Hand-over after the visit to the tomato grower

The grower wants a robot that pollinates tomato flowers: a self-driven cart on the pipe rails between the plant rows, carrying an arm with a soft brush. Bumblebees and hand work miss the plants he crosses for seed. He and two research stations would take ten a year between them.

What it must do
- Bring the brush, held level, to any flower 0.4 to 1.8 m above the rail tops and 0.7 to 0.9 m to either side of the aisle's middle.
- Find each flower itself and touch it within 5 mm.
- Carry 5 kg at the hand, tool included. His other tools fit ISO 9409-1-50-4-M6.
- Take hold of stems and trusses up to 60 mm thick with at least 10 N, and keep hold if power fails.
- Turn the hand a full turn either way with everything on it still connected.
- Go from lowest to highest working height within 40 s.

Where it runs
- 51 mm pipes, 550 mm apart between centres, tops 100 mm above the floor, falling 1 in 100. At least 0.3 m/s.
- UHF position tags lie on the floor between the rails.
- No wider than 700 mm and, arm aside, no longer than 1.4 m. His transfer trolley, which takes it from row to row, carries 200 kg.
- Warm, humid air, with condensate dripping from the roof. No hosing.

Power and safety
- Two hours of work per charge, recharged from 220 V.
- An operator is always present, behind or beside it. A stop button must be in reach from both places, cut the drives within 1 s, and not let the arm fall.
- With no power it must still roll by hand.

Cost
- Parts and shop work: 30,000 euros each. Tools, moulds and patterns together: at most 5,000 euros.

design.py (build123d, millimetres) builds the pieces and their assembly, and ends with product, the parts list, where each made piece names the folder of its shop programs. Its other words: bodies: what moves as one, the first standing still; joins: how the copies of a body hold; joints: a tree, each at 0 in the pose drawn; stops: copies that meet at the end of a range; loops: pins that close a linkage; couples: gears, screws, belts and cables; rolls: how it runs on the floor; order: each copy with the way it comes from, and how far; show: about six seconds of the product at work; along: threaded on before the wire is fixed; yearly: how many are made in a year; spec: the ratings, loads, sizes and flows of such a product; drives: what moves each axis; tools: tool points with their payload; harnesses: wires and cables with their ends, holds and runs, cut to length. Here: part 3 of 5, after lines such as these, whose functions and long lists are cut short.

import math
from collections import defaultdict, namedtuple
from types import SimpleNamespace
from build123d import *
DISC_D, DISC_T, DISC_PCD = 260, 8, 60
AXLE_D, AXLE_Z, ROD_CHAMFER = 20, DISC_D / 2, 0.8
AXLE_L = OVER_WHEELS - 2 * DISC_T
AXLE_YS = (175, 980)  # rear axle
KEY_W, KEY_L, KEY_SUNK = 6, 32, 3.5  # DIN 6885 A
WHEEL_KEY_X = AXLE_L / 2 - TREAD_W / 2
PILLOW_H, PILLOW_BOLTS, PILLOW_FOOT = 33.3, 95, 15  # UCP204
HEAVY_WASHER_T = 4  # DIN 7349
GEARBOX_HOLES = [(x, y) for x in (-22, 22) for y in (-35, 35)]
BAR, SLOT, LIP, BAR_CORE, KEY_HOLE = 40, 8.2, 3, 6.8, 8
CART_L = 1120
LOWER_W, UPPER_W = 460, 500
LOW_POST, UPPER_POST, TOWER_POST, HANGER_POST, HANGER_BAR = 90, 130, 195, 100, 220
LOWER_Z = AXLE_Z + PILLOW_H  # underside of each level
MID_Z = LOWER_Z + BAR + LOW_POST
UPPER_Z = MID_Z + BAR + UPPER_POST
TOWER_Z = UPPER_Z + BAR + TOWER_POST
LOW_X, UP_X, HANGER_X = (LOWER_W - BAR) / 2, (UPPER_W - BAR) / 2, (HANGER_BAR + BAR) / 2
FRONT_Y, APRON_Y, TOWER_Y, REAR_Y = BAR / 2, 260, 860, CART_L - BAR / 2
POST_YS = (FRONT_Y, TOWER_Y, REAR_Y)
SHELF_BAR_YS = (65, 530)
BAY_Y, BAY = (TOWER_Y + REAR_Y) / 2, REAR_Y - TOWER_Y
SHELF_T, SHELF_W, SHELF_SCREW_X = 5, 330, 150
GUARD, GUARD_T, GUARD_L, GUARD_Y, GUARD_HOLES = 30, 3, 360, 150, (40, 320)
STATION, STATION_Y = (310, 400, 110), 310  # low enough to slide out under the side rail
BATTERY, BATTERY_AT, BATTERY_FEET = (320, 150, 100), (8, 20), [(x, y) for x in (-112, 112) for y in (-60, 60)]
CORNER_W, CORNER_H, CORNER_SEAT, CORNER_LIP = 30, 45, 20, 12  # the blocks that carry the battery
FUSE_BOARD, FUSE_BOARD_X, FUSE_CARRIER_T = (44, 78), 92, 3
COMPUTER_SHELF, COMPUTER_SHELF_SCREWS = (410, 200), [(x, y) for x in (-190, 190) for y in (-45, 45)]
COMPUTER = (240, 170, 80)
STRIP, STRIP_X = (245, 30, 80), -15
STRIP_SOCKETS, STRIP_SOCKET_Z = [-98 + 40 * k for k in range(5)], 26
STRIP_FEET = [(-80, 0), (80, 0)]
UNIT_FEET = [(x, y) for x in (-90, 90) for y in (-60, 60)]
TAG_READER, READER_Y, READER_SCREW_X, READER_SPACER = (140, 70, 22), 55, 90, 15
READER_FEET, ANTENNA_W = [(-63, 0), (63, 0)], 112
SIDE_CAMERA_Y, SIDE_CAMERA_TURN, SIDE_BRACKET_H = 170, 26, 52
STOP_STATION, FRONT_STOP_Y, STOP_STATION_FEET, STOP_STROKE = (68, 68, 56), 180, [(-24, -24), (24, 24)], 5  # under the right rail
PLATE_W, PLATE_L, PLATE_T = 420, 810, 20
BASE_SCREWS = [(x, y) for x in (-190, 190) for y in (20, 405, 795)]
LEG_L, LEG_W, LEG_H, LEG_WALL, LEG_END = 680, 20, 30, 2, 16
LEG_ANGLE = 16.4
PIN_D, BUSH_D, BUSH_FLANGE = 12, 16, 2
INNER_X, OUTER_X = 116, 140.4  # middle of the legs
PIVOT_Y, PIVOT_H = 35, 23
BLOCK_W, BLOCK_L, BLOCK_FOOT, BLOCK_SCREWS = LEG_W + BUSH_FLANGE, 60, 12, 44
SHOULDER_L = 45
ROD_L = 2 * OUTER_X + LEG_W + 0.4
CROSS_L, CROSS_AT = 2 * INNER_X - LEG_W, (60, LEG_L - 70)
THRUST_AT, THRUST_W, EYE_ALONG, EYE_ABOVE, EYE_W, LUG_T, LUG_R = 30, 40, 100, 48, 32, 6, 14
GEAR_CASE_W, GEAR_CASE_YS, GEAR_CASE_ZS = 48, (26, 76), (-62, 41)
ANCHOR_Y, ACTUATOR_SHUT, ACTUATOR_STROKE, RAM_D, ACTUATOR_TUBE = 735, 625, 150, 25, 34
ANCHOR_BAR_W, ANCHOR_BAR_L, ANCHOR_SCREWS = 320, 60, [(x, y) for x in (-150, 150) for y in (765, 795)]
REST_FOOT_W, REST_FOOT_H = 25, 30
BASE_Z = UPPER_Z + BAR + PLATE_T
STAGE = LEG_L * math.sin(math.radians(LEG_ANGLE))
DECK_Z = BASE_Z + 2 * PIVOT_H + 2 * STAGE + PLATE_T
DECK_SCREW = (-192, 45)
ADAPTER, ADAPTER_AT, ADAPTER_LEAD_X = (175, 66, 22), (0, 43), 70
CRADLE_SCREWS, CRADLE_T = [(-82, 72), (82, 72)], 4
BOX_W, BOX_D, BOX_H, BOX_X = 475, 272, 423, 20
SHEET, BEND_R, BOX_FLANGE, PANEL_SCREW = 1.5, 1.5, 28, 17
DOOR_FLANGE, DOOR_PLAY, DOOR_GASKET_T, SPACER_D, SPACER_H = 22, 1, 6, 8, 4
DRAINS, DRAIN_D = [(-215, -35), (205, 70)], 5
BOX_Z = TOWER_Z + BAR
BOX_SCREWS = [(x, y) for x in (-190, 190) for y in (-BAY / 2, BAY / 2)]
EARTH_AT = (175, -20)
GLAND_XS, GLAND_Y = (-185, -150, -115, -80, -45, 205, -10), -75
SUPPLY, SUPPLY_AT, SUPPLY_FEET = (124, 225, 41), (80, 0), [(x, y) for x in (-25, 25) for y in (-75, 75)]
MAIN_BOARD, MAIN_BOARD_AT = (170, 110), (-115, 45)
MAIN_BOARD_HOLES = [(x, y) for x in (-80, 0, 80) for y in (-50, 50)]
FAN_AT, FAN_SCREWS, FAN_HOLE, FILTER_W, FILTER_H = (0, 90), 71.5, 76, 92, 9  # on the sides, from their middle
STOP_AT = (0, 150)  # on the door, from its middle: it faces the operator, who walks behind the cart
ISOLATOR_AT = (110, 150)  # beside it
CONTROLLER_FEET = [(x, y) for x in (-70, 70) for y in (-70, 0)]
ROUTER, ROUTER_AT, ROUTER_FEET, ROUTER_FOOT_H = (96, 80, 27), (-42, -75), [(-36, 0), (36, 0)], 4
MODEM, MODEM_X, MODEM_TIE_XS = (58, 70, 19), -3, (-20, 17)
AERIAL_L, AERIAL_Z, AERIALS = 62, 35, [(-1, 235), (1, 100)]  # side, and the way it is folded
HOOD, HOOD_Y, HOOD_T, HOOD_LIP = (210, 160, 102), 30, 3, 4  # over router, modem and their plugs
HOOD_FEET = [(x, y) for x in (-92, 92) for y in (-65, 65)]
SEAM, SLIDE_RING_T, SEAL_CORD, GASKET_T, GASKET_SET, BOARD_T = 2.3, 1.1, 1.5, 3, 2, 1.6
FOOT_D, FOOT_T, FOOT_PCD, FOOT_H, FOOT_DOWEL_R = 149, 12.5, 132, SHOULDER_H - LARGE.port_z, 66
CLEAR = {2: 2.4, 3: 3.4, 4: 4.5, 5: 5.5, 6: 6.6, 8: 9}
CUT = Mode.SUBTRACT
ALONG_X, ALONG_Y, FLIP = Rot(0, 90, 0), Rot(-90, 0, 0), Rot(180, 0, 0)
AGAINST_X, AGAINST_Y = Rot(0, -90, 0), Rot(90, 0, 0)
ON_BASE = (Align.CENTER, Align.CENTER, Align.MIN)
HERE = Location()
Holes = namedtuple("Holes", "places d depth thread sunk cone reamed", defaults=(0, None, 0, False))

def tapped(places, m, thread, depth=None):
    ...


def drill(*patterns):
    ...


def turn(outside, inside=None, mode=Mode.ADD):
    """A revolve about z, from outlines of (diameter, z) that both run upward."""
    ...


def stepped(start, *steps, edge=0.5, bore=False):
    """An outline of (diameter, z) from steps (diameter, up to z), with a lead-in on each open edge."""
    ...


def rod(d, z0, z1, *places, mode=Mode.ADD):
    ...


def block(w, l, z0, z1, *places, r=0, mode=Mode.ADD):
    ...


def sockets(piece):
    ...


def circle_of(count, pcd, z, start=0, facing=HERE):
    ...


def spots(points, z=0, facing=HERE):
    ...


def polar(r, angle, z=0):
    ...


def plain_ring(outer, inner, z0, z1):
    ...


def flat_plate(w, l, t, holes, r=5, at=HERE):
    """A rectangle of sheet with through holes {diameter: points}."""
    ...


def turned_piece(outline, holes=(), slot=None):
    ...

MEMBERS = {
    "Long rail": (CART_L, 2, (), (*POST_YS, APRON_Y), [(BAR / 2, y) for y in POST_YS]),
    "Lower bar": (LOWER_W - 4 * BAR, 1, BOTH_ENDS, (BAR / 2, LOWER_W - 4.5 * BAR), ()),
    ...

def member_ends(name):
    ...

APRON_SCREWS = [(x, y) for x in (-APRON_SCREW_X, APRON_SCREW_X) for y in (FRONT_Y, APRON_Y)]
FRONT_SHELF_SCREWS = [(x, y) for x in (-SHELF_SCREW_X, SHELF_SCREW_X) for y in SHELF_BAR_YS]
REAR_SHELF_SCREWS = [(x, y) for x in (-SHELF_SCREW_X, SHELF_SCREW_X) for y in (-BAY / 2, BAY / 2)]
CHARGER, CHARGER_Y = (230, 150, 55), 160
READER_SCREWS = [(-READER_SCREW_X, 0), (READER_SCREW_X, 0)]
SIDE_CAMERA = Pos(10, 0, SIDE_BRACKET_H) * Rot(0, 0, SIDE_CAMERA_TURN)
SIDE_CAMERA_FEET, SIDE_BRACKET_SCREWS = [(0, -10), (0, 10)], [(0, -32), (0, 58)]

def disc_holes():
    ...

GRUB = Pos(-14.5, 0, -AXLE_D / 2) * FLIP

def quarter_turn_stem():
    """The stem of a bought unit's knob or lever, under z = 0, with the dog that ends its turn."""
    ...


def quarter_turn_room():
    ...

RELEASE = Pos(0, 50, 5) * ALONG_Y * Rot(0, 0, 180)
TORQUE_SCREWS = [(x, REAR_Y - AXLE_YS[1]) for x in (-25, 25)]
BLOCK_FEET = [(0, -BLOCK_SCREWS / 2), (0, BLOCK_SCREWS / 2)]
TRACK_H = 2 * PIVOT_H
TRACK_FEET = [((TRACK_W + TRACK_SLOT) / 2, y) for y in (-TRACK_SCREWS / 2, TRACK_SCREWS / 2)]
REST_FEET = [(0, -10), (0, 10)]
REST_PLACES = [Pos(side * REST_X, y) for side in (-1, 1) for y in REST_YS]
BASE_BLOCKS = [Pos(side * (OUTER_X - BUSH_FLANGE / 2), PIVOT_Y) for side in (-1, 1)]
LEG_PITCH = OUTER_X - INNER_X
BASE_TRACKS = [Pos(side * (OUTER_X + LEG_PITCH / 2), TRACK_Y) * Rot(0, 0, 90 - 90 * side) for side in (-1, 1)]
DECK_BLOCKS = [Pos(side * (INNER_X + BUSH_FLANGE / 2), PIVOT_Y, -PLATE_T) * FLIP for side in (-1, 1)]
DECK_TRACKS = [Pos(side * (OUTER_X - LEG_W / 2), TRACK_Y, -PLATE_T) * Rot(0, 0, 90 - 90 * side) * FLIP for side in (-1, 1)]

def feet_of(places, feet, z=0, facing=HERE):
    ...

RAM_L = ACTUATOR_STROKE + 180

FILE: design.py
LIFT_MOTOR, LIFT_MOTOR_D, LIFT_MOTOR_L = Pos(0, GEAR_CASE_YS[1], -39) * ALONG_Y, 42, 100


def make_lift_motor():  # under the actuator's tube
    with BuildPart() as motor:
        rod(LIFT_MOTOR_D, 0, LIFT_MOTOR_L, LIFT_MOTOR)
        fillet(motor.edges().sort_by(Axis.Y)[-1], 5)
    return motor.part


def make_lift_rod():
    with BuildPart() as ram:
        rod(RAM_D - 0.5, -RAM_L, -5, ALONG_Y)
        rod(RAM_D + 5, -RAM_D / 2, RAM_D / 2, ALONG_X)
        rod(PIN_D + 0.1, -RAM_D, RAM_D, ALONG_X, mode=CUT)
    return ram.part


# ======== Control box


def channel(wide, length, plane=Plane.XZ):
    """Sheet with two edges folded up, wide apart."""
    with BuildSketch(plane, mode=Mode.PRIVATE) as section:
        RectangleRounded(wide, 4 * BOX_FLANGE, BEND_R + SHEET, align=(Align.CENTER, Align.MIN))
        with Locations((0, SHEET)):
            RectangleRounded(wide - 2 * SHEET, 4 * BOX_FLANGE, BEND_R, align=(Align.CENTER, Align.MIN), mode=CUT)
        Rectangle(wide, 2 * BOX_FLANGE, mode=Mode.INTERSECT)
    extrude(section.sketch, length / 2, both=True)


SIDE_W, TRAY_W = BOX_D - 2 * SHEET - SPACER_H, BOX_W - 2 * SHEET
TRAY_L = SIDE_W - 2 * (SHEET + BEND_R)
TRAY_LIP = BOX_W - 2 * BOX_FLANGE - 0.6  # front and rear: with the sides' flanges they make one flat frame for the gasket
TRAY_EAR = (BOX_FLANGE - 3 * SHEET, 2 * BEND_R - 0.4)  # behind those flanges, where the seam is welded shut
TRAY_EARS = [(x * (TRAY_W - TRAY_EAR[0] - 2 * BEND_R) / 2, y * TRAY_L / 2) for x in (-1, 1) for y in (-1, 1)]
FAN_FEET = [(FAN_AT[0] + x * FAN_SCREWS / 2, FAN_AT[1] + y * FAN_SCREWS / 2) for x in (-1, 1) for y in (-1, 1)]


def box_side_holes(rear):
    """For clinch nuts: at the four corners, and halfway up the door's flange, which lies toward rear (+1 or -1) along x."""
    return [Holes([Pos(side * SIDE_W / 2, end * (BOX_H / 2 - PANEL_SCREW), PANEL_SCREW) * facing
                   for side, facing in ((1, ALONG_X), (-1, AGAINST_X)) for end in (-1, 0, 1) if end or side == rear], 6.4, SHEET + 1)]


def box_side(feet, rear):
    with BuildPart() as side:
        channel(SIDE_W, BOX_H)
        rod(FAN_HOLE, 0, SHEET, Pos(FAN_AT), mode=CUT)
        rod(CLEAR[4], 0, SHEET, *spots(FAN_FEET + feet), mode=CUT)
        drill(*box_side_holes(rear))
    return side.part


def make_box_left_side():
    return box_side(CONTROLLER_FEET, 1)


def make_box_right_side():
    return box_side(CONTROLLER_FEET[::2], -1)


def shifted(points, by):
    return [(x + by[0], y + by[1]) for x, y in points]


def tray_holes(rear):
    """For the clinch nut in the middle of the door's lip, which lies toward rear (+1 or -1) along y"""
    return [Holes([Pos(0, rear * SIDE_W / 2, PANEL_SCREW) * (ALONG_Y if rear > 0 else AGAINST_Y)], 6.4, SHEET + 1)]


def tray(holes, rear):
    with BuildPart() as pan:
        channel(TRAY_W, TRAY_L)
        channel(SIDE_W, TRAY_LIP, Plane.YZ)
        block(*TRAY_EAR, 0, SHEET, *spots(TRAY_EARS))
        for d, points in holes.items():
            rod(d, 0, SHEET, *spots(points), mode=CUT)
        drill(*tray_holes(rear))
    return pan.part

def make_box_floor():
    return tray({CLEAR[8]: BOX_SCREWS, 16.2: [(x, GLAND_Y) for x in GLAND_XS], CLEAR[4]: shifted(SUPPLY_FEET, SUPPLY_AT),
                 CLEAR[3]: shifted(MAIN_BOARD_HOLES, MAIN_BOARD_AT), 6.4: [EARTH_AT], DRAIN_D: DRAINS}, 1)


def make_box_roof():
    return tray({CLEAR[4]: [(x, -y) for x, y in shifted(ROUTER_FEET, ROUTER_AT)]}, -1)


DOOR_SCREWS = [(x * (BOX_W / 2 - PANEL_SCREW), y * (BOX_H / 2 - PANEL_SCREW)) for y in (-1, 0, 1) for x in (-1, 1, 0) if x or y]
PANEL_SCREWS = [(x, y) for x, y in DOOR_SCREWS if x and y]


def make_box_panel():
    """Welded on all round. Screws on sealing washers shut its four wall-mounting holes."""
    return flat_plate(BOX_W, BOX_H, SHEET, {CLEAR[5]: PANEL_SCREWS}, 3)


DOOR_X, DOOR_TOP, DOOR_LOW = BOX_W / 2 + DOOR_PLAY - BEND_R, BOX_H / 2 + DOOR_PLAY - BEND_R, DOOR_PLAY + BEND_R + SHEET - BOX_H / 2  # its flat face
DOOR_CORNERS = [(DOOR_X, DOOR_LOW), (DOOR_X, DOOR_TOP), (-DOOR_X, DOOR_TOP), (-DOOR_X, DOOR_LOW)]
DOOR_FOLDS = list(zip(DOOR_CORNERS, DOOR_CORNERS[1:] + DOOR_CORNERS[:1], (-1, -1, -1, 1)))  # from, to, and which way along z


def make_box_door():
    """A pan: its top and sides lap over the box, and its lower edge turns out to throw off drips"""
    outer = BEND_R + SHEET
    with BuildPart() as door:
        with BuildSketch():
            Polygon(*DOOR_CORNERS, align=None)
        extrude(amount=SHEET)
        for start, stop, way in DOOR_FOLDS:
            along = Vector(stop) - Vector(start)
            middle = Vector(start) + along / 2 + Vector(0, 0, SHEET / 2 + way * (BEND_R + SHEET / 2))
            with BuildSketch(Plane(middle, x_dir=(along.Y, -along.X, 0), z_dir=along * -way)):
                Circle(outer)
                Circle(BEND_R, mode=CUT)
                Rectangle(outer, outer, align=(Align.MIN, Align.MAX), mode=Mode.INTERSECT)
                with Locations((BEND_R, 0)):
                    Rectangle(SHEET, DOOR_FLANGE - outer, align=(Align.MIN, Align.MIN))
            extrude(amount=along.length / 2, both=True)
        rod(CLEAR[5], 0, SHEET, *spots(DOOR_SCREWS), mode=CUT)
        rod(22.3, 0, SHEET, *spots([STOP_AT, ISOLATOR_AT]), mode=CUT)
    return door.part


def make_box_gasket():
    """Closed-cell foam, squeezed by a third when the door is drawn down on its spacers"""
    with BuildPart() as gasket:
        add(flat_plate(BOX_W - 10, BOX_H - 10, DOOR_GASKET_T, {SPACER_D: DOOR_SCREWS}, 3))
        block(BOX_W - 2 * BOX_FLANGE + 4, BOX_H - 2 * BOX_FLANGE + 4, 0, DOOR_GASKET_T, r=5, mode=CUT)
    return gasket.part


def make_box_spacer():
    return plain_ring(SPACER_D, 5.3, 0, SPACER_H)


def make_vent_filter(hole=4):
    """Louvres that shed water, over a filter mat"""
    with BuildPart() as vent:
        block(FILTER_W, FILTER_W, 0, FILTER_H, r=5)
        rod(FAN_HOLE + 2, 0, 4, mode=CUT)
        with BuildSketch(Plane.YZ), GridLocations(8, 1, 8, 1):
            Polygon((0, 3.9), (-5, FILTER_H), (0, FILTER_H), (5, 3.9), align=None)
        extrude(amount=29, both=True, mode=CUT)
        rod(hole, -FILTER_H, 0, *fan_holes().places, mode=CUT)
    return vent.part


def make_fan_filter():
    return make_vent_filter(CLEAR[4])


def make_filter_mat():
    return turned_piece((stepped(0, (FAN_HOLE + 2, 3.9), edge=0), None))


def make_main_board():
    return flat_plate(*MAIN_BOARD, BOARD_T, {3.2: MAIN_BOARD_HOLES}, 3)


def make_board_spacer():
    with BuildPart() as spacer:
        with BuildSketch():
            RegularPolygon(2.75, 6, major_radius=False)
            Circle(1.5, mode=CUT)
        extrude(amount=15)
    return spacer.part


def make_gland():
    with BuildPart() as gland:
        turn([(16, -8), (16, 0), (19, 0), (19, 16), (13, 21)], [(7.2, -8), (7.2, 21)])
        with BuildSketch(Plane.XY, Plane.XY.offset(8)):
            RegularPolygon(10, 6, major_radius=False)
            Circle(6, mode=CUT)
        extrude(amount=5)
    return gland.part


def ring_nut(d, across_flats):
    with BuildPart() as nut:
        with BuildSketch():
            RegularPolygon(across_flats / 2, 6, major_radius=False)
            Circle(d / 2, mode=CUT)
        extrude(amount=5)
    return nut.part


def make_gland_nut():
    return ring_nut(16, 20)


def make_stop_nut():
    return ring_nut(22, 28)


STOP_GUIDE = [(18.2, -3 - STOP_STROKE), (18.2, 1), (16.2, 1), (16.2, 11)]


def make_stop_body():
    with BuildPart() as body:
        turn(stepped(-45, (21, -13), (22, 0), (29.5, 11)))
        turn(STOP_GUIDE, mode=CUT)
    return body.part


STOP_STATION_OUTLET = Pos(0, STOP_STATION[1] / 2, 20 - STOP_STATION[2]) * ALONG_Y


def stop_station_holes():
    return tapped(spots(STOP_STATION_FEET, -STOP_STATION[2], FLIP), 4, 8)


def make_stop_station():
    """The front stop's case, with its cable gland; its lid is at z = 0"""
    w, l, h = STOP_STATION
    with BuildPart() as case:
        block(w, l, -h, 0, r=6)
        fillet(case.edges().group_by(Axis.Z)[-1], 3)
        rod(29.5, 0, 11)
        rod(16, 0, 15, STOP_STATION_OUTLET)
        turn(STOP_GUIDE, mode=CUT)
        drill(stop_station_holes())
    return case.part


STOP_DROP = (STOP_STATION[0] + BAR) / 2 + 1  # from the rail's slot to the button
STOP_PLATE_SCREWS = [(-STOP_DROP, -18), (-STOP_DROP, 18)]


def make_stop_plate():
    w, l, _ = STOP_STATION
    reach = STOP_DROP + 14
    return flat_plate(reach + w / 2, l, SHELF_T, {CLEAR[8]: STOP_PLATE_SCREWS, CLEAR[4]: STOP_STATION_FEET}, at=Pos((w / 2 - reach) / 2, 0))


def make_isolator():
    with BuildPart() as body:
        turn(stepped(-45, (21, -13), (22, 0)))
        block(48, 48, 0, 6, r=4)
        add(Pos(0, 0, 6) * quarter_turn_room(), mode=CUT)
    return body.part


def make_isolator_knob():
    with BuildPart() as knob:
        rod(36, 6.1, 12)
        block(42, 10, 12, 28, r=4)
        add(Pos(0, 0, 6) * quarter_turn_stem())
    return knob.part


def make_stop_button():
    with BuildPart() as button:
        turn(stepped(-3, (18, 1), (16, 20), (40, 36), edge=0))
        fillet(button.edges().sort_by(Axis.Z)[-1], 8)
    return button.part


# ======== Bought electrical units


def unit_holes(feet):
    return tapped(spots(feet, 0, FLIP), 4, 8)


def unit(size, feet, r=6, fins=0, name=None):
    """A cased unit that stands on z = 0, with tapped feet."""
    w, l, h = size
    with BuildPart() as case:
        block(w, l, 0, h, r=r)
        fillet(case.edges().group_by(Axis.Z)[-1], r / 2)
        if fins:
            block(w / fins / 2.5, l, h - 6, h, *[Pos((k - (fins - 1) / 2) * (w - 30) / fins, 0) for k in range(fins)], mode=CUT)
        if feet:
            drill(unit_holes(feet))
        sockets(name)
    return case.part


STATION_TRIMS = [Pos(x * (STATION[0] / 2 - 16), -STATION[1] / 2, STATION[2] / 2) * AGAINST_Y for x in (-1, 1)]
STATION_HANDLE = Pos(0, STATION[1] / 2 - 16, STATION[2])


def make_power_station():
    with BuildPart() as station:
        add(unit(STATION, UNIT_FEET, 12))
        block(12, STATION[2] - 16, -4, 0, *STATION_TRIMS, r=1, mode=CUT)
        block(160, 16, -4, 0, STATION_HANDLE, r=6, mode=CUT)
        block(168, 6, -4, -2, STATION_HANDLE, mode=CUT)
        block(1.44, 6.34, -17, 0, *[STATION_OUTLET * pin for pin in EARTHED_PINS], mode=CUT)
        block(24, 16, -16, 0, Pos(-STATION[0] / 2, 0, STATION[2] / 2) * AGAINST_X, r=3, mode=CUT)  # charging inlet, IEC C14
    return station.part


def make_station_trim():
    with BuildPart() as trim:
        block(12, STATION[2] - 16, -4, 4, r=1)
    return trim.part


def make_station_handle():
    with BuildPart() as handle:
        block(160, 16, -4, 8, r=6)
        block(168, 6, -4, -2)  # lugs caught in the case
    return handle.part


def make_battery():
    return unit(BATTERY, BATTERY_FEET, 16, name="Battery")


def make_battery_block():
    """Its screw is the origin, and its lip stands before the battery's wall on the -y side."""
    wall = -BATTERY[1] / 2 - BATTERY_FEET[0][1] - 0.3
    with BuildPart() as corner:
        block(CORNER_W, CORNER_LIP, 0, CORNER_H, Pos(0, wall - CORNER_LIP / 2))
        fillet(corner.edges().filter_by(Axis.X).group_by(Axis.Z)[-1], 3)
        block(CORNER_W, -2 * wall, 0, CORNER_SEAT)
        rod(CLEAR[4], 0, CORNER_SEAT, mode=CUT)
    return corner.part


# The fuse board stands on edge before the frame: the origin lies on the bar's slot, and its parts face -x.
FUSE_PLANE = Pos(0, -FUSE_BOARD[0] / 2 - 5, FUSE_BOARD[1] / 2 - 3) * Rot(0, 0, -90) * AGAINST_Y
FUSE_TERMINALS = {"in": FUSE_PLANE * Pos(0, -36, 7) * AGAINST_Y, "out": FUSE_PLANE * Pos(-20, 8, 7) * AGAINST_X * Rot(0, 0, 90)}


def make_fuse_board():
    with BuildPart() as board:
        block(*FUSE_BOARD, 0, BOARD_T, FUSE_PLANE, r=2)
        block(24, 8, BOARD_T, 12, FUSE_PLANE * Pos(4, 30), r=1)  # fuse holder
        for at in FUSE_TERMINALS.values():
            block(19, 2 * (7 - BOARD_T), -12, 0, at)
            rod(4, -8, 0, at * Pos(-4.75, 0), at * Pos(4.75, 0), mode=CUT)
    return board.part


def make_fuse_carrier():
    with BuildPart() as carrier:
        block(FUSE_BOARD[0] + 4, FUSE_BOARD[1], -6, 0, FUSE_PLANE * Pos(-3, -9), r=1)
        block(28, 20, 0, FUSE_CARRIER_T, Pos(16, 0) * AGAINST_Y, r=2)
        rod(CLEAR[8], 0, FUSE_CARRIER_T, Pos(18, 0) * AGAINST_Y, mode=CUT)
    return carrier.part


def make_charger():
    return unit(CHARGER, UNIT_FEET, fins=10)


def make_computer():
    return unit(COMPUTER, UNIT_FEET, fins=12, name="Computer")


AERIAL_POSTS = [Pos(side * (ROUTER[0] / 2 + 6), -26, 20) for side, _ in AERIALS]


def make_router():
    w, l, h = ROUTER
    with BuildPart() as router:
        block(w, l, ROUTER_FOOT_H, h, r=5)
        fillet(router.edges().group_by(Axis.Z)[-1], 2)
        block(14, l - 12, 0, ROUTER_FOOT_H, *spots(ROUTER_FEET), r=3)
        block(22, 18, -11, 0, *AERIAL_POSTS, r=4)  # ears for the aerials
        block(12, 9, -4, 0, *[Pos(x, -l / 2, 15) * AGAINST_Y for x in (-32, -9, 6, 30)], mode=CUT)  # spare ports
        drill(unit_holes(ROUTER_FEET))
        sockets("Router")
    return router.part


def make_aerial_post():
    return turned_piece((stepped(0, (9, 3), (6.4, AERIAL_Z - 25), edge=0), None))


def make_aerial():
    """Folded flat on its knuckle, along x."""
    with BuildPart() as aerial:
        rod(11, -5, 6)
        with Locations(ALONG_X):
            Cone(4.5, 3.5, AERIAL_L, align=ON_BASE)
        fillet(aerial.edges().sort_by(Axis.X)[-1], 2.5)
    return aerial.part


def make_modem():
    _, l, h = MODEM
    with BuildPart() as modem:
        add(unit(MODEM, (), 6, name="Modem"))
        block(22, 40, h, h + 5, Pos(-1, -8), r=3)  # heat sink
        block(16, 3, -3, 0, Pos(2, -l / 2, 8) * AGAINST_Y, mode=CUT)  # card slot
    return modem.part


def make_modem_tie():
    """Drawn tight round router and modem."""
    side = [(ROUTER[1] / 2, ROUTER_FOOT_H), (ROUTER[1] / 2, ROUTER[2]), (MODEM[1] / 2, ROUTER[2] + MODEM[2])]
    with BuildPart() as band:
        with BuildSketch(Plane.YZ):
            inside = Polygon(*side, *[(-y, z) for y, z in reversed(side)], align=None)
            offset(amount=1.2)
            add(inside, mode=CUT)
        extrude(amount=2.4, both=True)
        block(7, 6, 0.5, 5, Pos(0, -ROUTER[1] / 2, 21) * AGAINST_Y)
    return band.part


def make_router_hood():
    """It keeps drips off, and is open all round so that the heat gets out. Its feet are glued down, so the box's roof needs no holes"""
    w, l, h = HOOD
    low = h - HOOD_T - HOOD_LIP
    with BuildPart() as hood:
        block(w, l, low, h, r=6)
        block(w - 2 * HOOD_T, l - 2 * HOOD_T, low, h - HOOD_T, r=3, mode=CUT)
        rod(10, 0, h - 1, *spots(HOOD_FEET))
        rod(24, 0, 3, *spots(HOOD_FEET))
    return hood.part


def make_tag_reader():
    return unit(TAG_READER, READER_FEET)


def make_adapter():
    return unit(ADAPTER, ())


def make_adapter_cradle():
    """A fence, lower than the cross tube ever comes, with a hook over each rear corner of the adapter"""
    w, l, h = ADAPTER
    with BuildPart() as cradle:
        block(w + 4, l + 6, 0, 7, r=6)
        block(w + 4, 22, 0, h + 2.5, Pos(0, l / 2 - 14), r=1)
        block(w - 14, l, 7, h + 2.5, mode=CUT)
        block(15, 56, 0, CRADLE_T, *[at * Pos(0, -20) for at in spots(CRADLE_SCREWS)], r=2)
        rod(CLEAR[4], 0, CRADLE_T, *spots(CRADLE_SCREWS), mode=CUT)
        block(w + 0.6, l + 0.6, 0, h + 0.1, r=6, mode=CUT)
        block(7, 10, 0, 7.5, Pos(ADAPTER_LEAD_X, l / 2), mode=CUT)
    return cradle.part


TERMINALS = {name: Pos(x, -100, SUPPLY[2] + 12) for name, x in {"+": -40, "-": -30, "L": 15, "N": 25, "PE": 35, "case": 45}.items()}


def make_arm_supply():
    with BuildPart() as supply:
        add(unit(SUPPLY, SUPPLY_FEET, 2, fins=8))
        block(10, 14, -18, 0, *TERMINALS.values())
        rod(3.5, -9, 0, *TERMINALS.values(), mode=CUT)
    return supply.part


def make_arm_controller():
    return unit((170, 100, 40), shifted(CONTROLLER_FEET, (0, 35)), 4, fins=8, name="Arm controller")


def make_brake_resistor():
    return unit((165, 40, 20), [(-70, 0), (70, 0)], 2)


def fan_holes():
    return tapped(spots(shifted(FAN_FEET, (-FAN_AT[0], -FAN_AT[1])), 0, FLIP), 4, 8)


def make_fan():
    with BuildPart() as fan:
        block(80, 80, 0, 25, r=4)
        rod(76, 0, 25, mode=CUT)
        block(78, 4, 22, 25, HERE, Rot(0, 0, 90))
        rod(32, 3, 25)
        block(23, 1.2, -9, 9, *circle_of(7, 51, 12, 0, Rot(50, 0, 0)))
        drill(fan_holes())
    return fan.part


STRIP_PLACES = [Pos(x, -STRIP[1] / 2, STRIP_SOCKET_Z) * AGAINST_Y for x in STRIP_SOCKETS]
STATION_OUTLET = Pos(STATION[0] / 2, -60, 45) * ALONG_X
PLUG_PINS = [Pos(-6.35, 0), Pos(6.35, 0)]  # GB 1002 flat pins
EARTHED_PINS = [Pos(0, 10.3), *(Rot(0, 0, a) * Pos(0, 7.9) for a in (120, 240))]


def make_mains_strip():
    with BuildPart() as strip:
        add(unit(STRIP, STRIP_FEET))
        plain = STRIP_PLACES[1:-1] + [at * Pos(0, 34) for at in STRIP_PLACES]
        block(1.44, 6.34, -17, 0, *[at * pin for at in plain for pin in PLUG_PINS], *[at * pin for at in STRIP_PLACES[::4] for pin in EARTHED_PINS], mode=CUT)
    return strip.part


def plug(wide, high, r, pins=PLUG_PINS):
    with BuildPart() as body:
        block(wide, high, 0, 22, r=r)
        fillet(body.edges().group_by(Axis.Z)[-1], 2.5)
        block(1.5, 6.4, -16, 0, *pins)
    return body.part


def make_round_plug():
    return plug(34, 34, 16, EARTHED_PINS)


def make_small_plug():
    return plug(24, 20, 4)


def make_plug_adapter():
    return plug(28, 34, 4)


# ======== Layout: where each copy sits, what it moves with, and when it goes in

PLACES, BODIES, JOINS, JOINTS, ORDER = defaultdict(list), defaultdict(list, cart=[]), [], [], []
LOOPS, COUPLES, DRIVES, STOPS = [], [], [], []
UP, DOWN, RIGHT, LEFT, BACK, FRONT = (0, 0, 1), (0, 0, -1), (1, 0, 0), (-1, 0, 0), (0, 1, 0), (0, -1, 0)


def point(at, *p):
    return [round(v, 4) for v in (at * Pos(*p or (0, 0, 0))).position]


def heading(at, way=UP):
    return [round(v, 7) for v in (at * Pos(*way)).position - at.position]


def copy(piece, at, body):
    PLACES[piece].append(at)
    BODIES[body].append(f"{piece}-{len(PLACES[piece])}")
    return BODIES[body][-1]


def step(steps, names, at=HERE, way=UP, travel=60):
    steps.append({"put": names, "from": heading(at, way), "travel": travel} if steps else {"put": names})


def fit(steps, piece, places, body="cart", way=UP, travel=60):
    """Copies of one piece, each of which comes from that way of its own."""
    names, alike = [copy(piece, at, body) for at in places], defaultdict(list)
    for name, at in zip(names, places):
        alike[tuple(round(v, 4) for v in heading(at, way))].append((name, at))
    for same in alike.values():
        step(steps, [name for name, _ in same], same[0][1], way, travel)
    return names


def one(steps, piece, at, body="cart", way=UP, travel=60):
    return fit(steps, piece, [at], body, way, travel)[0]


def together(steps, pieces, at, way=UP, travel=60):
    """The parts of one bought unit: {piece: body}."""
    names = [copy(piece, at, body) for piece, body in pieces.items()]
    step(steps, names, at, way, travel)
    return names


def mount(steps, name, group, at=HERE, way=UP, travel=60):
    first = not steps
    steps.append({"group": name, "steps": group})
    steps.append({"put": ["@" + name]} if first else {"put": ["@" + name], "from": heading(at, way), "travel": travel})


def wrap(steps, piece, at, body, how="wound"):
    steps.append({"put": [copy(piece, at, body)], "in_place": how})
    return steps[-1]["put"][0]


def join(how, first, *others):
    JOINS.extend([first, other, how] for other in others)


def joint(name, on, moves, at, axis=UP, kind="hinge", **more):
    JOINTS.append({"name": name, "type": kind, "on": on, "moves": moves, "at": point(at), "axis": heading(at, axis), **more})


def member(steps, piece, at, way=UP, travel=60):
    """A length of profile with its end screws, whose heads slide into the slots of its neighbours."""
    length, own = MEMBERS[piece][0], []
    name = one(own, piece, at)
    fit(own, "Button screw M8x16", [at * face * Pos(0, 0, LIP) for face in member_ends(piece)], travel=20)
    mount(steps, name.lower(), own, HERE, way, travel)
    return SimpleNamespace(name=name, at=at, length=length, steps=own, nuts=[])


def slot_nuts(bar, faces):
    if not bar.nuts:
        bar.steps.insert(1, {"put": bar.nuts, "from": heading(bar.at), "travel": bar.length + 20})
    for face in faces:
        out = Vector(heading(face))
        bar.nuts.append(copy("Slot nut", Plane(face.position - out * LIP, Vector(heading(bar.at)).cross(out), out).location, "cart"))


def screw_down(steps, bars, at, points, grip, screw="Button screw M8x16", travel=45):
    """Screws through a piece of that grip, each into a nut in the nearest of the bars."""
    for face in [at * p for p in spots(points)]:
        slot_nuts(min(bars, key=lambda bar: (face.position - bar.at.position).cross(Vector(heading(bar.at))).length), [face])
    return fit(steps, screw, [at * p for p in spots(points, grip)], travel=travel)


def bracket(steps, bars, corner):
    one(steps, "Corner bracket", corner, way=polar(1, 45), travel=30)
    for face in (Pos(24, 0) * ALONG_Y, Pos(0, 24) * ALONG_X):
        screw_down(steps, bars, corner * face, [(0, 0)], 5, travel=70)


def crosswise(piece, y, z):
    return Pos(-MEMBERS[piece][0] / 2, y, z + BAR / 2) * ALONG_X


def long_rail(side, wide, z):
    return Pos(side * (wide / 2 - BAR), 0, z + BAR / 2) * ALONG_Y * Rot(0, 0, 90 - 90 * side)


def stand_on(steps, piece, at, feet, thick=SHELF_T, shift=HERE):
    name = one(steps, piece, at * shift)
    fit(steps, "Button screw M4x10" if thick > 3 else "Button screw M4x8", [at * p for p in spots(feet, -thick, FLIP)], travel=15 if thick > 3 else 45)
    return name


def lay_axle(body, y, rails):
    steps, at = [], Pos(0, y, AXLE_Z)
    ends = (at, at * Rot(0, 0, 180))
    key = Pos(0, 0, AXLE_D / 2 - KEY_SUNK)
    one(steps, "Axle", at, body)
    if body == "rear axle":
        one(steps, "Parallel key", at * key, body)
        motor, lever = copy("Travel motor", at, "cart"), copy("Travel release", at * RELEASE, "release lever")
        step(steps, [motor, copy("Travel output", at, body), lever], at, RIGHT, 360)
        joint("freewheel", "cart", "release lever", at * RELEASE, DOWN, range=[0, 90], holds_by=[motor, lever])
        STOPS.extend({"joint": "freewheel", "at": end, "between": [lever, motor]} for end in (0, 90))
    for end in ends:
        together(steps, {"Pillow block": "cart", "Pillow ring": body}, end * Pos(LOW_X, 0), RIGHT, 130)
        one(steps, "Grub screw", end * Pos(LOW_X, 0) * GRUB * Pos(0, 0, 6), body)
        steps[-1] = {"put": steps[-1]["put"], "path": [heading(end, (0, 0, -5)), heading(end, (-30, 0, 0)), heading(end, (0, 0, -150))]}
        wheel = end * Pos(WHEEL_KEY_X, 0)
        one(steps, "Parallel key", wheel * key, body)
        together(steps, {"Wheel core": body, "Tread": body}, wheel, RIGHT, 90)
        disc = end * Pos(AXLE_L / 2, 0) * ALONG_X
        one(steps, "Wheel flange", disc, body)
        fit(steps, "Sunk screw M6x20", [disc * p for p in disc_holes()[0].places], body)
        one(steps, "Sunk screw M8x25", disc * Pos(0, 0, DISC_T), body)
    mount(ORDER, body, steps, HERE, DOWN, 120)
    under, bolts = Pos(0, y, LOWER_Z) * FLIP, [(x, v) for x in (-LOW_X, LOW_X) for v in (-PILLOW_BOLTS / 2, PILLOW_BOLTS / 2)]
    fit(ORDER, "Heavy washer", [under * p for p in spots(bolts, PILLOW_FOOT)], travel=30)
    screw_down(ORDER, rails, under, bolts, PILLOW_FOOT + HEAVY_WASHER_T, "Cap screw M8x30")
    joint("travel" if body == "rear axle" else "front wheels", "cart", body, at, LEFT)


READER = Pos(0, FRONT_Y + READER_Y, LOWER_Z - HANGER_POST + BAR + READER_SPACER + SHELF_T)
APRON_TOP, SHELF_TOP = LOWER_Z + BAR + SHELF_T, MID_Z + BAR + SHELF_T
FUSE_PLACE = Pos(FUSE_BOARD_X, TOWER_Y - BAR / 2, MID_Z + 1.5 * BAR)
STRIP_AT = Pos(STRIP_X, SHELF_BAR_YS[0], SHELF_TOP)
SIDE_BRACKET = Pos(-UP_X, SIDE_CAMERA_Y, UPPER_Z + BAR)
STOP_PLATE = Pos(UPPER_W / 2 - 2 * BAR - SHELF_T, FRONT_STOP_Y, UPPER_Z + BAR / 2 - STOP_DROP) * ALONG_X
FRONT_STOP = STOP_PLATE * Pos(0, 0, SHELF_T + STOP_STATION[2])


def lay_cart():
    rails = [member(ORDER, "Long rail", long_rail(-1, LOWER_W, LOWER_Z))]
    bars = [member(ORDER, "Lower bar", crosswise("Lower bar", y, LOWER_Z), FRONT, y + 120) for y in (REAR_Y, APRON_Y, FRONT_Y)]
    rails.append(member(ORDER, "Long rail", long_rail(1, LOWER_W, LOWER_Z), FRONT, CART_L + 20))

    hanger, low = [], LOWER_Z - HANGER_POST
    bar = member(hanger, "Hanger bar", crosswise("Hanger bar", FRONT_Y, low))
    for x in (-HANGER_X, HANGER_X):
        member(hanger, "Hanger post", Pos(x, FRONT_Y, low))
    seat, tray = Pos(0, FRONT_Y, low + BAR), []
    fit(hanger, "Reader spacer", [seat * p for p in spots(READER_SCREWS)])
    one(tray, "Reader plate", seat * Pos(0, 0, READER_SPACER))
    stand_on(tray, "Tag reader", READER, READER_FEET)
    mount(hanger, "reader", tray, travel=80)
    screw_down(hanger, [bar], seat, READER_SCREWS, READER_SPACER + SHELF_T, "Button screw M8x30")
    mount(bars[2].steps, "hanger", hanger, HERE, RIGHT, 320)

    for body, y in zip(("front axle", "rear axle"), AXLE_YS):
        lay_axle(body, y, rails)
    at = Pos(0, AXLE_YS[1], LOWER_Z + BAR)
    one(ORDER, "Torque plate", at)
    fit(ORDER, "Cap screw M6x16", [at * p for p in spots(GEARBOX_HOLES, SHELF_T)])
    screw_down(ORDER, bars, at, TORQUE_SCREWS, SHELF_T)
    tray, at = [], Pos(0, 0, LOWER_Z + BAR)
    one(tray, "Apron", at)
    stand_on(tray, "Charger", Pos(0, CHARGER_Y, APRON_TOP), UNIT_FEET)
    mount(ORDER, "apron", tray)
    fit(ORDER, "Washer", [at * p for p in spots(APRON_SCREWS, SHELF_T)], travel=30)
    screw_down(ORDER, bars, at, APRON_SCREWS, SHELF_T + 1.6, "Cap screw M8x16")

    for y in reversed(POST_YS):
        for x in (-LOW_X, LOW_X):
            member(ORDER, "Low post", Pos(x, y, LOWER_Z + BAR), FRONT, y + 40)
    level, rear = [], []
    sides = [member(level, "Middle rail", Pos(-UP_X, BAR, MID_Z + BAR / 2) * ALONG_Y)]
    bars = [member(level, "Shelf bar", crosswise("Shelf bar", y, MID_Z), way, 460) for y, way in zip(SHELF_BAR_YS, (FRONT, BACK))]
    sides.append(member(level, "Middle rail", Pos(UP_X, BAR, MID_Z + BAR / 2) * ALONG_Y, RIGHT))
    level[2:] = level[6:] + level[2:6]  # both rails lie ready, and the bars slide in from their ends
    for y in POST_YS[:2]:
        member(level, "Wide bar", crosswise("Wide bar", y, MID_Z), RIGHT, UPPER_W + 20)
    for rail, side in zip(sides, (-1, 1)):
        corner = Pos(side * (UP_X - BAR / 2), SHELF_BAR_YS[0] + BAR / 2, MID_Z + BAR / 2) * Rot(0, 90 + 90 * side, 0)
        bracket(level, [rail, bars[0]], corner)
    member(rear, "Wide bar", crosswise("Wide bar", REAR_Y, MID_Z))
    # The upper posts are tightened on the bench, from below. The low posts' top screws are then reached down the upper posts' inner slots.
    for y, own in zip(POST_YS, (level, level, rear)):
        for x, way in ((-UP_X, LEFT), (UP_X, RIGHT)):
            member(own, "Upper post", Pos(x, y, MID_Z + BAR), way)
    for name, own in (("middle level", level), ("rear bar", rear)):
        mount(ORDER, name, own, HERE, RIGHT, UPPER_W + 20)

    tray, at = [], Pos(0, 0, MID_Z + BAR)
    one(tray, "Front shelf", at)
    station = Pos(0, STATION_Y, SHELF_TOP)
    step(tray, [copy("Power station", station, "cart"), copy("Station handle", station * STATION_HANDLE, "cart"),
                *(copy("Station trim", station * at, "cart") for at in STATION_TRIMS)])
    fit(tray, "Button screw M4x10", [station * p for p in spots(UNIT_FEET, -SHELF_T, FLIP)])
    strip = stand_on(tray, "Mains strip", STRIP_AT, STRIP_FEET)
    join("press", one(tray, "Round plug", station * STATION_OUTLET), "Power station-1")
    mount(ORDER, "front shelf", tray, travel=160)
    screw_down(ORDER, bars, at, FRONT_SHELF_SCREWS, SHELF_T)
    for piece, socket in zip(("Round plug", "Small plug", "Plug adapter", "Plug adapter", "Round plug"), STRIP_PLACES):
        join("press", one(ORDER, piece, STRIP_AT * socket, travel=70), strip)  # spring contacts hold the plugs
    bars = [member(ORDER, "Shelf bar", crosswise("Shelf bar", y, MID_Z + BAR), UP, UPPER_POST + 20) for y in POST_YS[1:]]
    together(ORDER, {"Fuse carrier": "cart", "Fuse board": "cart"}, FUSE_PLACE, FRONT, 30)
    screw_down(ORDER, bars, FUSE_PLACE * AGAINST_Y, [(18, 0)], FUSE_CARRIER_T, "Button screw M8x12")
    tray, at = [], Pos(0, BAY_Y, MID_Z + 2 * BAR)
    one(tray, "Rear shelf", at)
    seat = at * Pos(*BATTERY_AT, SHELF_T)
    fit(tray, "Battery block", [seat * Pos(x, y) * Rot(0, 0, 180 * (y > 0)) for x, y in BATTERY_FEET])
    one(tray, "Battery", seat * Pos(0, 0, CORNER_SEAT))
    fit(tray, "Cap screw M4x30", [seat * p for p in spots(BATTERY_FEET, -SHELF_T, FLIP)])
    mount(ORDER, "battery shelf", tray, travel=160)
    screw_down(ORDER, bars, at, REAR_SHELF_SCREWS, SHELF_T)

    rails = [member(ORDER, "Long rail", long_rail(side, UPPER_W, UPPER_Z), FRONT, CART_L + 20) for side in (-1, 1)]
    for y, way in ((FRONT_Y, FRONT), (REAR_Y, BACK)):
        member(ORDER, "Upper bar", crosswise("Upper bar", y, UPPER_Z), way, 300)
    tray, at = [], Pos(0, BAY_Y, UPPER_Z + BAR)
    one(tray, "Computer shelf", at)
    stand_on(tray, "Computer", at * Pos(0, 0, SHELF_T), UNIT_FEET)
    mount(ORDER, "computer shelf", tray)
    screw_down(ORDER, rails, at, COMPUTER_SHELF_SCREWS, SHELF_T)
    for y, facing in zip(POST_YS[1:], (BACK, FRONT)):  # no key reaches under a tower post, so brackets hold its foot
        for x, rail in zip((-UP_X, UP_X), rails):
            post = member(ORDER, "Tower post", Pos(x, y, UPPER_Z + BAR))
            bracket(ORDER, [rail, post], Plane(post.at.position + Vector(facing) * (BAR / 2), facing, Vector(facing).cross(Vector(UP))).location)
    tower = [member(ORDER, "Wide bar", crosswise("Wide bar", y, TOWER_Z), RIGHT, UPPER_W + 20) for y in POST_YS[1:]]

    guard = Pos(-UPPER_W / 2, GUARD_Y + GUARD_L, UPPER_Z + (BAR + GUARD) / 2) * AGAINST_Y * Rot(0, 0, 180)
    one(ORDER, "Side guard", guard, way=RIGHT)
    screw_down(ORDER, rails, guard * Pos(0, GUARD / 2) * ALONG_X, [(-z, 0) for z in GUARD_HOLES], GUARD_T, "Button screw M8x12")
    station = []
    one(station, "Stop plate", STOP_PLATE)
    hand_control(station, "front stop", "Stop station", "Front stop button", FRONT_STOP, "slide", STOP_STROKE)
    fit(station, "Button screw M4x10", [STOP_PLATE * p for p in spots(STOP_STATION_FEET, 0, FLIP)], travel=15)
    ORDER.extend([{"group": "front stop", "steps": station}, {"put": ["@front stop"], "path": [[0, 0, -BAR], [0, -20, 0], [120, 0, 0]]}])
    screw_down(ORDER, rails, STOP_PLATE * Pos(0, 0, SHELF_T) * FLIP, STOP_PLATE_SCREWS, SHELF_T)
    head = []
    one(head, "Side bracket", SIDE_BRACKET)
    together(head, {"Side camera": "cart", "Side camera glass": "cart"}, SIDE_BRACKET * SIDE_CAMERA)
    fit(head, "Cap screw M3x8", [SIDE_BRACKET * SIDE_CAMERA * p for p in spots(SIDE_CAMERA_FEET, -5, FLIP)])
    return rails, tower, head


def leg_place(y, z, rising):
    return Pos(0, y, BASE_Z + PIVOT_H + z) * Rot(rising * LEG_ANGLE, 0, 0)


LOWER_INNER, UPPER_INNER = leg_place(PIVOT_Y, 0, 1), leg_place(PIVOT_Y, STAGE, 1)
LOWER_OUTER, UPPER_OUTER = leg_place(PIVOT_Y, STAGE, -1), leg_place(PIVOT_Y, 2 * STAGE, -1)
BASE, DECK = Pos(0, 0, BASE_Z), Pos(0, 0, DECK_Z)
EYE, ANCHOR = (UPPER_INNER * Pos(0, EYE_ALONG, EYE_ABOVE)).position, Vector(0, ANCHOR_Y, BASE_Z + PLATE_T / 2)
ACTUATOR = Pos(EYE) * Rot(math.degrees(math.atan2(ANCHOR.Z - EYE.Z, ANCHOR.Y - EYE.Y)), 0, 0)
ACTUATOR_OUT = (ANCHOR - EYE).length - ACTUATOR_SHUT
SIDES = ((-1, AGAINST_X, ALONG_X), (1, ALONG_X, AGAINST_X))  # sign, facing out, facing in


def pivot_screw(steps, at, body):
    """The lock nut is tightened on the screw's shoulder, and leaves the eyes free to turn."""
    one(steps, "Shoulder screw", at * Pos(0, 0, SHOULDER_L / 2), body, travel=SHOULDER_L + 16)
    one(steps, "Lock nut", at * Pos(0, 0, -SHOULDER_L / 2) * FLIP, body, travel=20)


def side_pivots(steps, frame, y, body, x=(INNER_X + OUTER_X) / 2):
    for side, out, _ in SIDES:
        pivot_screw(steps, frame * Pos(side * x, y) * out, body)


def bush(steps, leg, at, facing, body, running):
    """Bronze bushes in a leg's first eyes, where it runs on the pin; steel sleeves in those that hold one."""
    places = [at * Pos(0, y) * facing * Pos(0, 0, LEG_W / 2) for y in (0, LEG_L / 2, LEG_L)]
    sleeves = fit(steps, "Pin sleeve", places[running:], body, travel=25)
    join("press", leg, *sleeves, *fit(steps, "Pivot bush", places[:running], body, travel=25))

def inner_frame(frame, body):
    steps = []
    tubes = fit(steps, "Cross tube", [frame * Pos(0, y) for y in CROSS_AT[frame is UPPER_INNER:]], body)
    if frame is UPPER_INNER:
        thrust, at = [], frame * Pos(0, THRUST_AT)
        tubes.append(one(thrust, "Thrust tube", at, body))
        lugs = fit(thrust, "Actuator lug", [at * Pos(side * (EYE_W + LUG_T + 0.4) / 2, 0) for side in (-1, 1)], body)
        join("weld", tubes[-1], *lugs)
        mount(steps, "thrust tube", thrust, frame)
    legs = [one(steps, "Leg", frame * Pos(side * INNER_X, 0), body, (side, 0, 0)) for side in (-1, 1)]
    for leg, (side, out, _) in zip(legs, SIDES):
        join("weld", leg, *tubes)  # MIG fillets; the eyes are reamed in line afterwards
        bush(steps, leg, frame * Pos(side * INNER_X, 0), out, body, 2 if frame is UPPER_INNER else 3)
    return steps


def outer_legs(steps, frame, body):
    for side, _, inward in SIDES:
        own, at = [], frame * Pos(side * OUTER_X, 0)
        leg = one(own, "Leg", at, body)
        bush(own, leg, at, inward, body, 0)
        mount(steps, leg.lower(), own, HERE, (side, 0, 0), 12)


def tie_rod(steps, at, body):
    one(steps, "Tie rod", at, body, RIGHT, ROD_L + 10)
    ends = [at * out * Pos(0, 0, ROD_L / 2) for _, out, _ in SIDES]
    fit(steps, "Heavy washer", ends, body, travel=10)  # wider than the sleeves, they keep the outer legs on
    fit(steps, "Cap screw M8x16", [end * Pos(0, 0, HEAVY_WASHER_T) for end in ends], body, travel=20)


def blocks(steps, plate, places, body):
    fit(steps, "Pivot block", [plate * at for at in places], body)
    fit(steps, "Cap screw M6x25", [plate * at for at in feet_of(places, BLOCK_FEET, BLOCK_FOOT)], body)


def tracks(steps, plate, places, body):
    fit(steps, "Track", [plate * at for at in places], body, RIGHT)
    fit(steps, "Cap screw M6x50", [plate * at for at in feet_of(places, TRACK_FEET, TRACK_H - 8)], body)


def lay_lift(rails):
    steps = []
    one(steps, "Lift base", BASE)
    blocks(steps, BASE, BASE_BLOCKS, "cart")
    one(steps, "Anchor bar", BASE)
    fit(steps, "Cap screw M8x35", [BASE * at for at in spots(ANCHOR_SCREWS, PLATE_T)])
    fit(steps, "Rest foot", [BASE * at for at in REST_PLACES])
    fit(steps, "Rest post", [BASE * at * Pos(0, 0, REST_FOOT_H) for at in REST_PLACES])
    fit(steps, "Cap screw M6x55", [BASE * at for at in feet_of(REST_PLACES, REST_FEET, 7 - PLATE_T, FLIP)])
    mount(steps, "lower inner frame", inner_frame(LOWER_INNER, "lower inner"), travel=170)
    side_pivots(steps, LOWER_INNER, 0, "cart")
    nest = []
    for piece in ("Adapter", "Adapter cradle"):
        one(nest, piece, BASE * Pos(ADAPTER_AT))
    mount(steps, "adapter", nest, HERE, FRONT, 140)
    fit(steps, "Button screw M4x10", [BASE * Pos(ADAPTER_AT) * at for at in spots(CRADLE_SCREWS, CRADLE_T)])
    outer_legs(steps, LOWER_OUTER, "lower outer")
    side_pivots(steps, LOWER_OUTER, LEG_L / 2, "lower outer")
    fit(steps, "Roller", [LOWER_OUTER * Pos(side * (OUTER_X + LEG_PITCH - 1.5 * BUSH_FLANGE), LEG_L) * out for side, out, _ in SIDES], "lower outer", travel=25)
    side_pivots(steps, LOWER_OUTER, LEG_L, "lower outer", OUTER_X + LEG_PITCH / 2 - BUSH_FLANGE)
    upper = inner_frame(UPPER_INNER, "upper inner")
    ram = ACTUATOR * Pos(0, ACTUATOR_SHUT + ACTUATOR_OUT)
    step(upper, [copy("Lift actuator", ACTUATOR, "actuator"), copy("Lift motor", ACTUATOR, "actuator"), copy("Lift rod", ram, "actuator rod")], ACTUATOR, BACK)
    pivot_screw(upper, ACTUATOR * AGAINST_X, "upper inner")
    mount(steps, "upper inner frame", upper, ACTUATOR, FRONT, 120)
    tie_rod(steps, LOWER_OUTER, "lower outer")
    pivot_screw(steps, Pos(ANCHOR) * ALONG_X, "cart")
    steps[-2] = {"put": steps[-2]["put"], "path": [[62, 0, 0], [0, 0, 45], [0, 250, 0]]}
    tracks(steps, BASE, BASE_TRACKS, "cart")
    outer_legs(steps, UPPER_OUTER, "upper outer")
    tie_rod(steps, UPPER_OUTER * Pos(0, LEG_L / 2), "upper outer")
    tie_rod(steps, UPPER_OUTER * Pos(0, LEG_L), "upper outer")
    fit(steps, "Roller", [UPPER_INNER * Pos(side * (OUTER_X - BUSH_FLANGE / 2), LEG_L) * out for side, out, _ in SIDES], "upper inner", travel=25)
    side_pivots(steps, UPPER_INNER, LEG_L, "upper inner")
    deck = []
    one(deck, "Deck", DECK, "deck")
    blocks(deck, DECK, DECK_BLOCKS, "deck")
    tracks(deck, DECK, DECK_TRACKS, "deck")
    fit(deck, "Deck stop", [DECK * at * Pos(0, 0, -PLATE_T) * FLIP for at in REST_PLACES], "deck")
    fit(deck, "Cap screw M6x25", [DECK * at for at in feet_of(REST_PLACES, REST_FEET, -7)], "deck")
    one(deck, "Button screw M6x10", DECK * Pos(DECK_SCREW), "deck")
    join("press", "Deck-1", *fit(deck, "Foot dowel", [FOOT * at for at in circle_of(2, 2 * FOOT_DOWEL_R, -9, 90)], "deck"))
    mount(steps, "deck", deck, HERE, FRONT, 80)
    tie_rod(steps, UPPER_OUTER, "upper outer")
    mount(ORDER, "lift", steps)
    for row in (BASE_SCREWS[:3], BASE_SCREWS[3:]):
        screw_down(ORDER, rails, BASE * Pos(0, 0, -PLATE_T), row, PLATE_T - 9, "Cap screw M8x20")

    joint("foot pivot", "cart", "lower inner", LOWER_INNER, RIGHT)
    joint("lower cross", "lower inner", "lower outer", LOWER_INNER * Pos(0, LEG_L / 2), RIGHT)
    joint("near knee", "lower outer", "upper inner", UPPER_INNER, RIGHT)
    joint("far knee", "lower inner", "upper outer", LOWER_INNER * Pos(0, LEG_L), RIGHT)
    joint("deck pivot", "upper outer", "deck", UPPER_OUTER, RIGHT)
    joint("rod eye", "cart", "actuator rod", Pos(ANCHOR), RIGHT)
    joint("lift", "actuator rod", "actuator", ACTUATOR, FRONT, "slide", range=[math.ceil(-ACTUATOR_OUT), math.floor(ACTUATOR_STROKE - ACTUATOR_OUT)])
    LOOPS.extend([
        {"between": ["upper inner", "upper outer"], "at": point(UPPER_INNER, 0, LEG_L / 2, 0), "axis": RIGHT},
        {"between": ["upper inner", "actuator"], "at": point(ACTUATOR), "axis": RIGHT},
        {"between": ["cart", "lower outer"], "type": "slot", "at": point(LOWER_OUTER, 0, LEG_L, 0), "axis": RIGHT, "along": BACK},
        {"between": ["deck", "upper inner"], "type": "slot", "at": point(UPPER_INNER, 0, LEG_L, 0), "axis": RIGHT, "along": BACK}])


BOX = Pos(BOX_X, BAY_Y, BOX_Z)
BOX_LEFT = BOX * Plane((-BOX_W / 2, 0, BOX_H / 2), BACK, RIGHT).location
BOX_RIGHT = BOX * Plane((BOX_W / 2, 0, BOX_H / 2), FRONT, LEFT).location
MAIN_BOARD_PLACE = BOX * Pos(*MAIN_BOARD_AT, SHEET + 15)
SUPPLY_PLACE, ROUTER_PLACE = BOX * Pos(*SUPPLY_AT, SHEET + SPACER_H), BOX * Pos(*ROUTER_AT, BOX_H)
CONTROLLER, RESISTOR = BOX_LEFT * Pos(0, -35, SHEET), BOX_RIGHT * Pos(0, -70, SHEET)
BOX_FRONT, BOX_DOOR = (BOX * Pos(0, 0, BOX_H / 2) * Rot(0, 0, a) * AGAINST_Y * Pos(0, 0, SIDE_W / 2 + gap) for a, gap in ((0, 0), (180, SPACER_H)))
FAN, STOP, ISOLATOR = BOX_RIGHT * Pos(*FAN_AT, SHEET), BOX_DOOR * Pos(*STOP_AT, SHEET), BOX_DOOR * Pos(*ISOLATOR_AT, SHEET)
GLANDS = [BOX * Pos(x, GLAND_Y) * FLIP for x in GLAND_XS]


def box_wall(steps, piece, at, holes, way=UP):
    own = []
    wall = one(own, piece, at)
    join("press", wall, *fit(own, "Clinch nut", [at * p * Pos(0, 0, -SHEET) * FLIP for p in holes[0].places], travel=10))
    mount(steps, piece.lower(), own, HERE, way)
    return wall


def lay_box(tower):
    steps = []
    floor = box_wall(steps, "Box floor", BOX, tray_holes(1))
    join("press", floor, one(steps, "Clinch nut", BOX * Pos(EARTH_AT) * FLIP))
    sides = [box_wall(steps, piece, at, box_side_holes(rear)) for piece, at, rear in (("Box left side", BOX_LEFT, 1), ("Box right side", BOX_RIGHT, -1))]
    roof = box_wall(steps, "Box roof", BOX * Pos(0, 0, BOX_H) * FLIP, tray_holes(-1))
    join("weld", floor, *sides)  # seams welded shut
    join("weld", roof, *sides)
    join("weld", one(steps, "Box panel", BOX_FRONT), floor, roof, *sides)
    fit(steps, "Panel washer", [BOX_FRONT * p for p in spots(PANEL_SCREWS, SHEET)], travel=15)
    fit(steps, "Button screw M5x10", [BOX_FRONT * p for p in spots(PANEL_SCREWS, SHEET + 1.5)], travel=15)
    one(steps, "Lock washer", BOX * Pos(*EARTH_AT, SHEET + 0.8))  # over the earth wire's ring
    one(steps, "Button screw M5x10", BOX * Pos(*EARTH_AT, SHEET + 1.4))
    fit(steps, "Gland", GLANDS)
    steps.append({"put": [copy("Gland nut", at * Pos(0, 0, -SHEET) * FLIP, "cart") for at in GLANDS], "path": [[0, 0, BOX_FLANGE + 5], [-10, 0, 0], [0, 240, 0]]})
    stack, posts = [], [ROUTER_PLACE * at for at in AERIAL_POSTS]
    step(stack, [copy("Router", ROUTER_PLACE, "cart"), *(copy("Aerial post", at, "cart") for at in posts),
                 *(copy("Aerial", at * Pos(0, 0, AERIAL_Z - 20) * Rot(0, 0, angle), "cart") for at, (_, angle) in zip(posts, AERIALS))])
    join("rests", one(stack, "Modem", ROUTER_PLACE * Pos(MODEM_X, 0, ROUTER[2])), "Router-1")  # under two ties
    for x in MODEM_TIE_XS:
        join("tie", wrap(stack, "Modem tie", ROUTER_PLACE * Pos(x, 0), "cart", "tied"), "Router-1")
    mount(steps, "router", stack)
    fit(steps, "Button screw M4x8", [ROUTER_PLACE * p for p in spots(ROUTER_FEET, -SHEET, FLIP)], travel=45)
    fit(steps, "Box spacer", [SUPPLY_PLACE * p for p in spots(SUPPLY_FEET, -SPACER_H)])
    one(steps, "Arm supply", SUPPLY_PLACE)
    fit(steps, "Button screw M4x12", [SUPPLY_PLACE * p for p in spots(SUPPLY_FEET, -SPACER_H - SHEET, FLIP)], travel=45)
    posts = [MAIN_BOARD_PLACE * p for p in spots(MAIN_BOARD_HOLES)]
    fit(steps, "Board spacer", [at * Pos(0, 0, -15) for at in posts])
    fit(steps, "Cap screw M3x8", [at * Pos(0, 0, -15 - SHEET) * FLIP for at in posts])
    one(steps, "Main board", MAIN_BOARD_PLACE)
    fit(steps, "Cap screw M3x8", [at * Pos(0, 0, BOARD_T) for at in posts])
    stand_on(steps, "Arm controller", CONTROLLER, shifted(CONTROLLER_FEET, (0, 35)), SHEET)
    stand_on(steps, "Brake resistor", RESISTOR, [(-70, 0), (70, 0)], SHEET)
    one(steps, "Fan", FAN)
    inlet, outlet = (side * Pos(FAN_AT) * Rot(0, 180, 0) for side in (BOX_RIGHT, BOX_LEFT))
    for piece, at in (("Fan filter", inlet), ("Vent filter", outlet)):
        together(steps, {piece: "cart", "Filter mat": "cart"}, at)
    fit(steps, "Cap screw M4x16", [inlet * p * Pos(0, 0, -FILTER_H) * FLIP for p in fan_holes().places])
    fit(steps, "Button screw M4x8", [outlet * p * Pos(0, 0, SHEET) for p in fan_holes().places])
    mount(ORDER, "control box", steps)
    fit(ORDER, "Frame lock washer", [BOX * p for p in spots(BOX_SCREWS, SHEET)], travel=45)  # they cut the paint, and so earth the frame
    screw_down(ORDER, tower, BOX, BOX_SCREWS, SHEET + 0.8, "Button screw M8x12")


def hand_control(steps, name, fixed, moving, at, kind, travel):
    """A bought button or switch that latches at both ends of its travel."""
    pair_of = together(steps, {fixed: "cart", moving: moving.lower()}, at)
    joint(name, "cart", moving.lower(), at, DOWN, kind, range=[0, travel], holds_by=pair_of)
    STOPS.extend({"joint": name, "at": end, "between": pair_of[::-1]} for end in (0, travel))


def shut_box():
    door = []
    one(door, "Box door", BOX_DOOR)
    hand_control(door, "emergency stop", "Stop body", "Stop button", STOP, "slide", STOP_STROKE)
    hand_control(door, "isolator", "Isolator", "Isolator knob", ISOLATOR, "hinge", 90)
    fit(door, "Stop nut", [at * Pos(0, 0, -SHEET) * FLIP for at in (STOP, ISOLATOR)])
    join("glue", one(ORDER, "Router hood", ROUTER_PLACE * Pos(0, HOOD_Y)), "Box roof-1")
    join("glue", one(ORDER, "Box gasket", BOX_DOOR * Pos(0, 0, -(SPACER_H + DOOR_GASKET_T) / 2)), "Box roof-1", "Box floor-1")
    fit(ORDER, "Box spacer", [BOX_DOOR * p for p in spots(DOOR_SCREWS, -SPACER_H)], travel=15)
    mount(ORDER, "door", door, BOX_DOOR)
    seats = [BOX_DOOR * p for p in spots(DOOR_SCREWS, SHEET)]
    for washer, thick, some in (("Lock washer", 0.6, seats[:2]), ("Panel washer", 1.5, seats[2:])):  # the toothed ones earth the door
        fit(ORDER, washer, some, travel=15)
        fit(ORDER, "Button screw M5x12", [seat * Pos(0, 0, thick) for seat in some], travel=15)
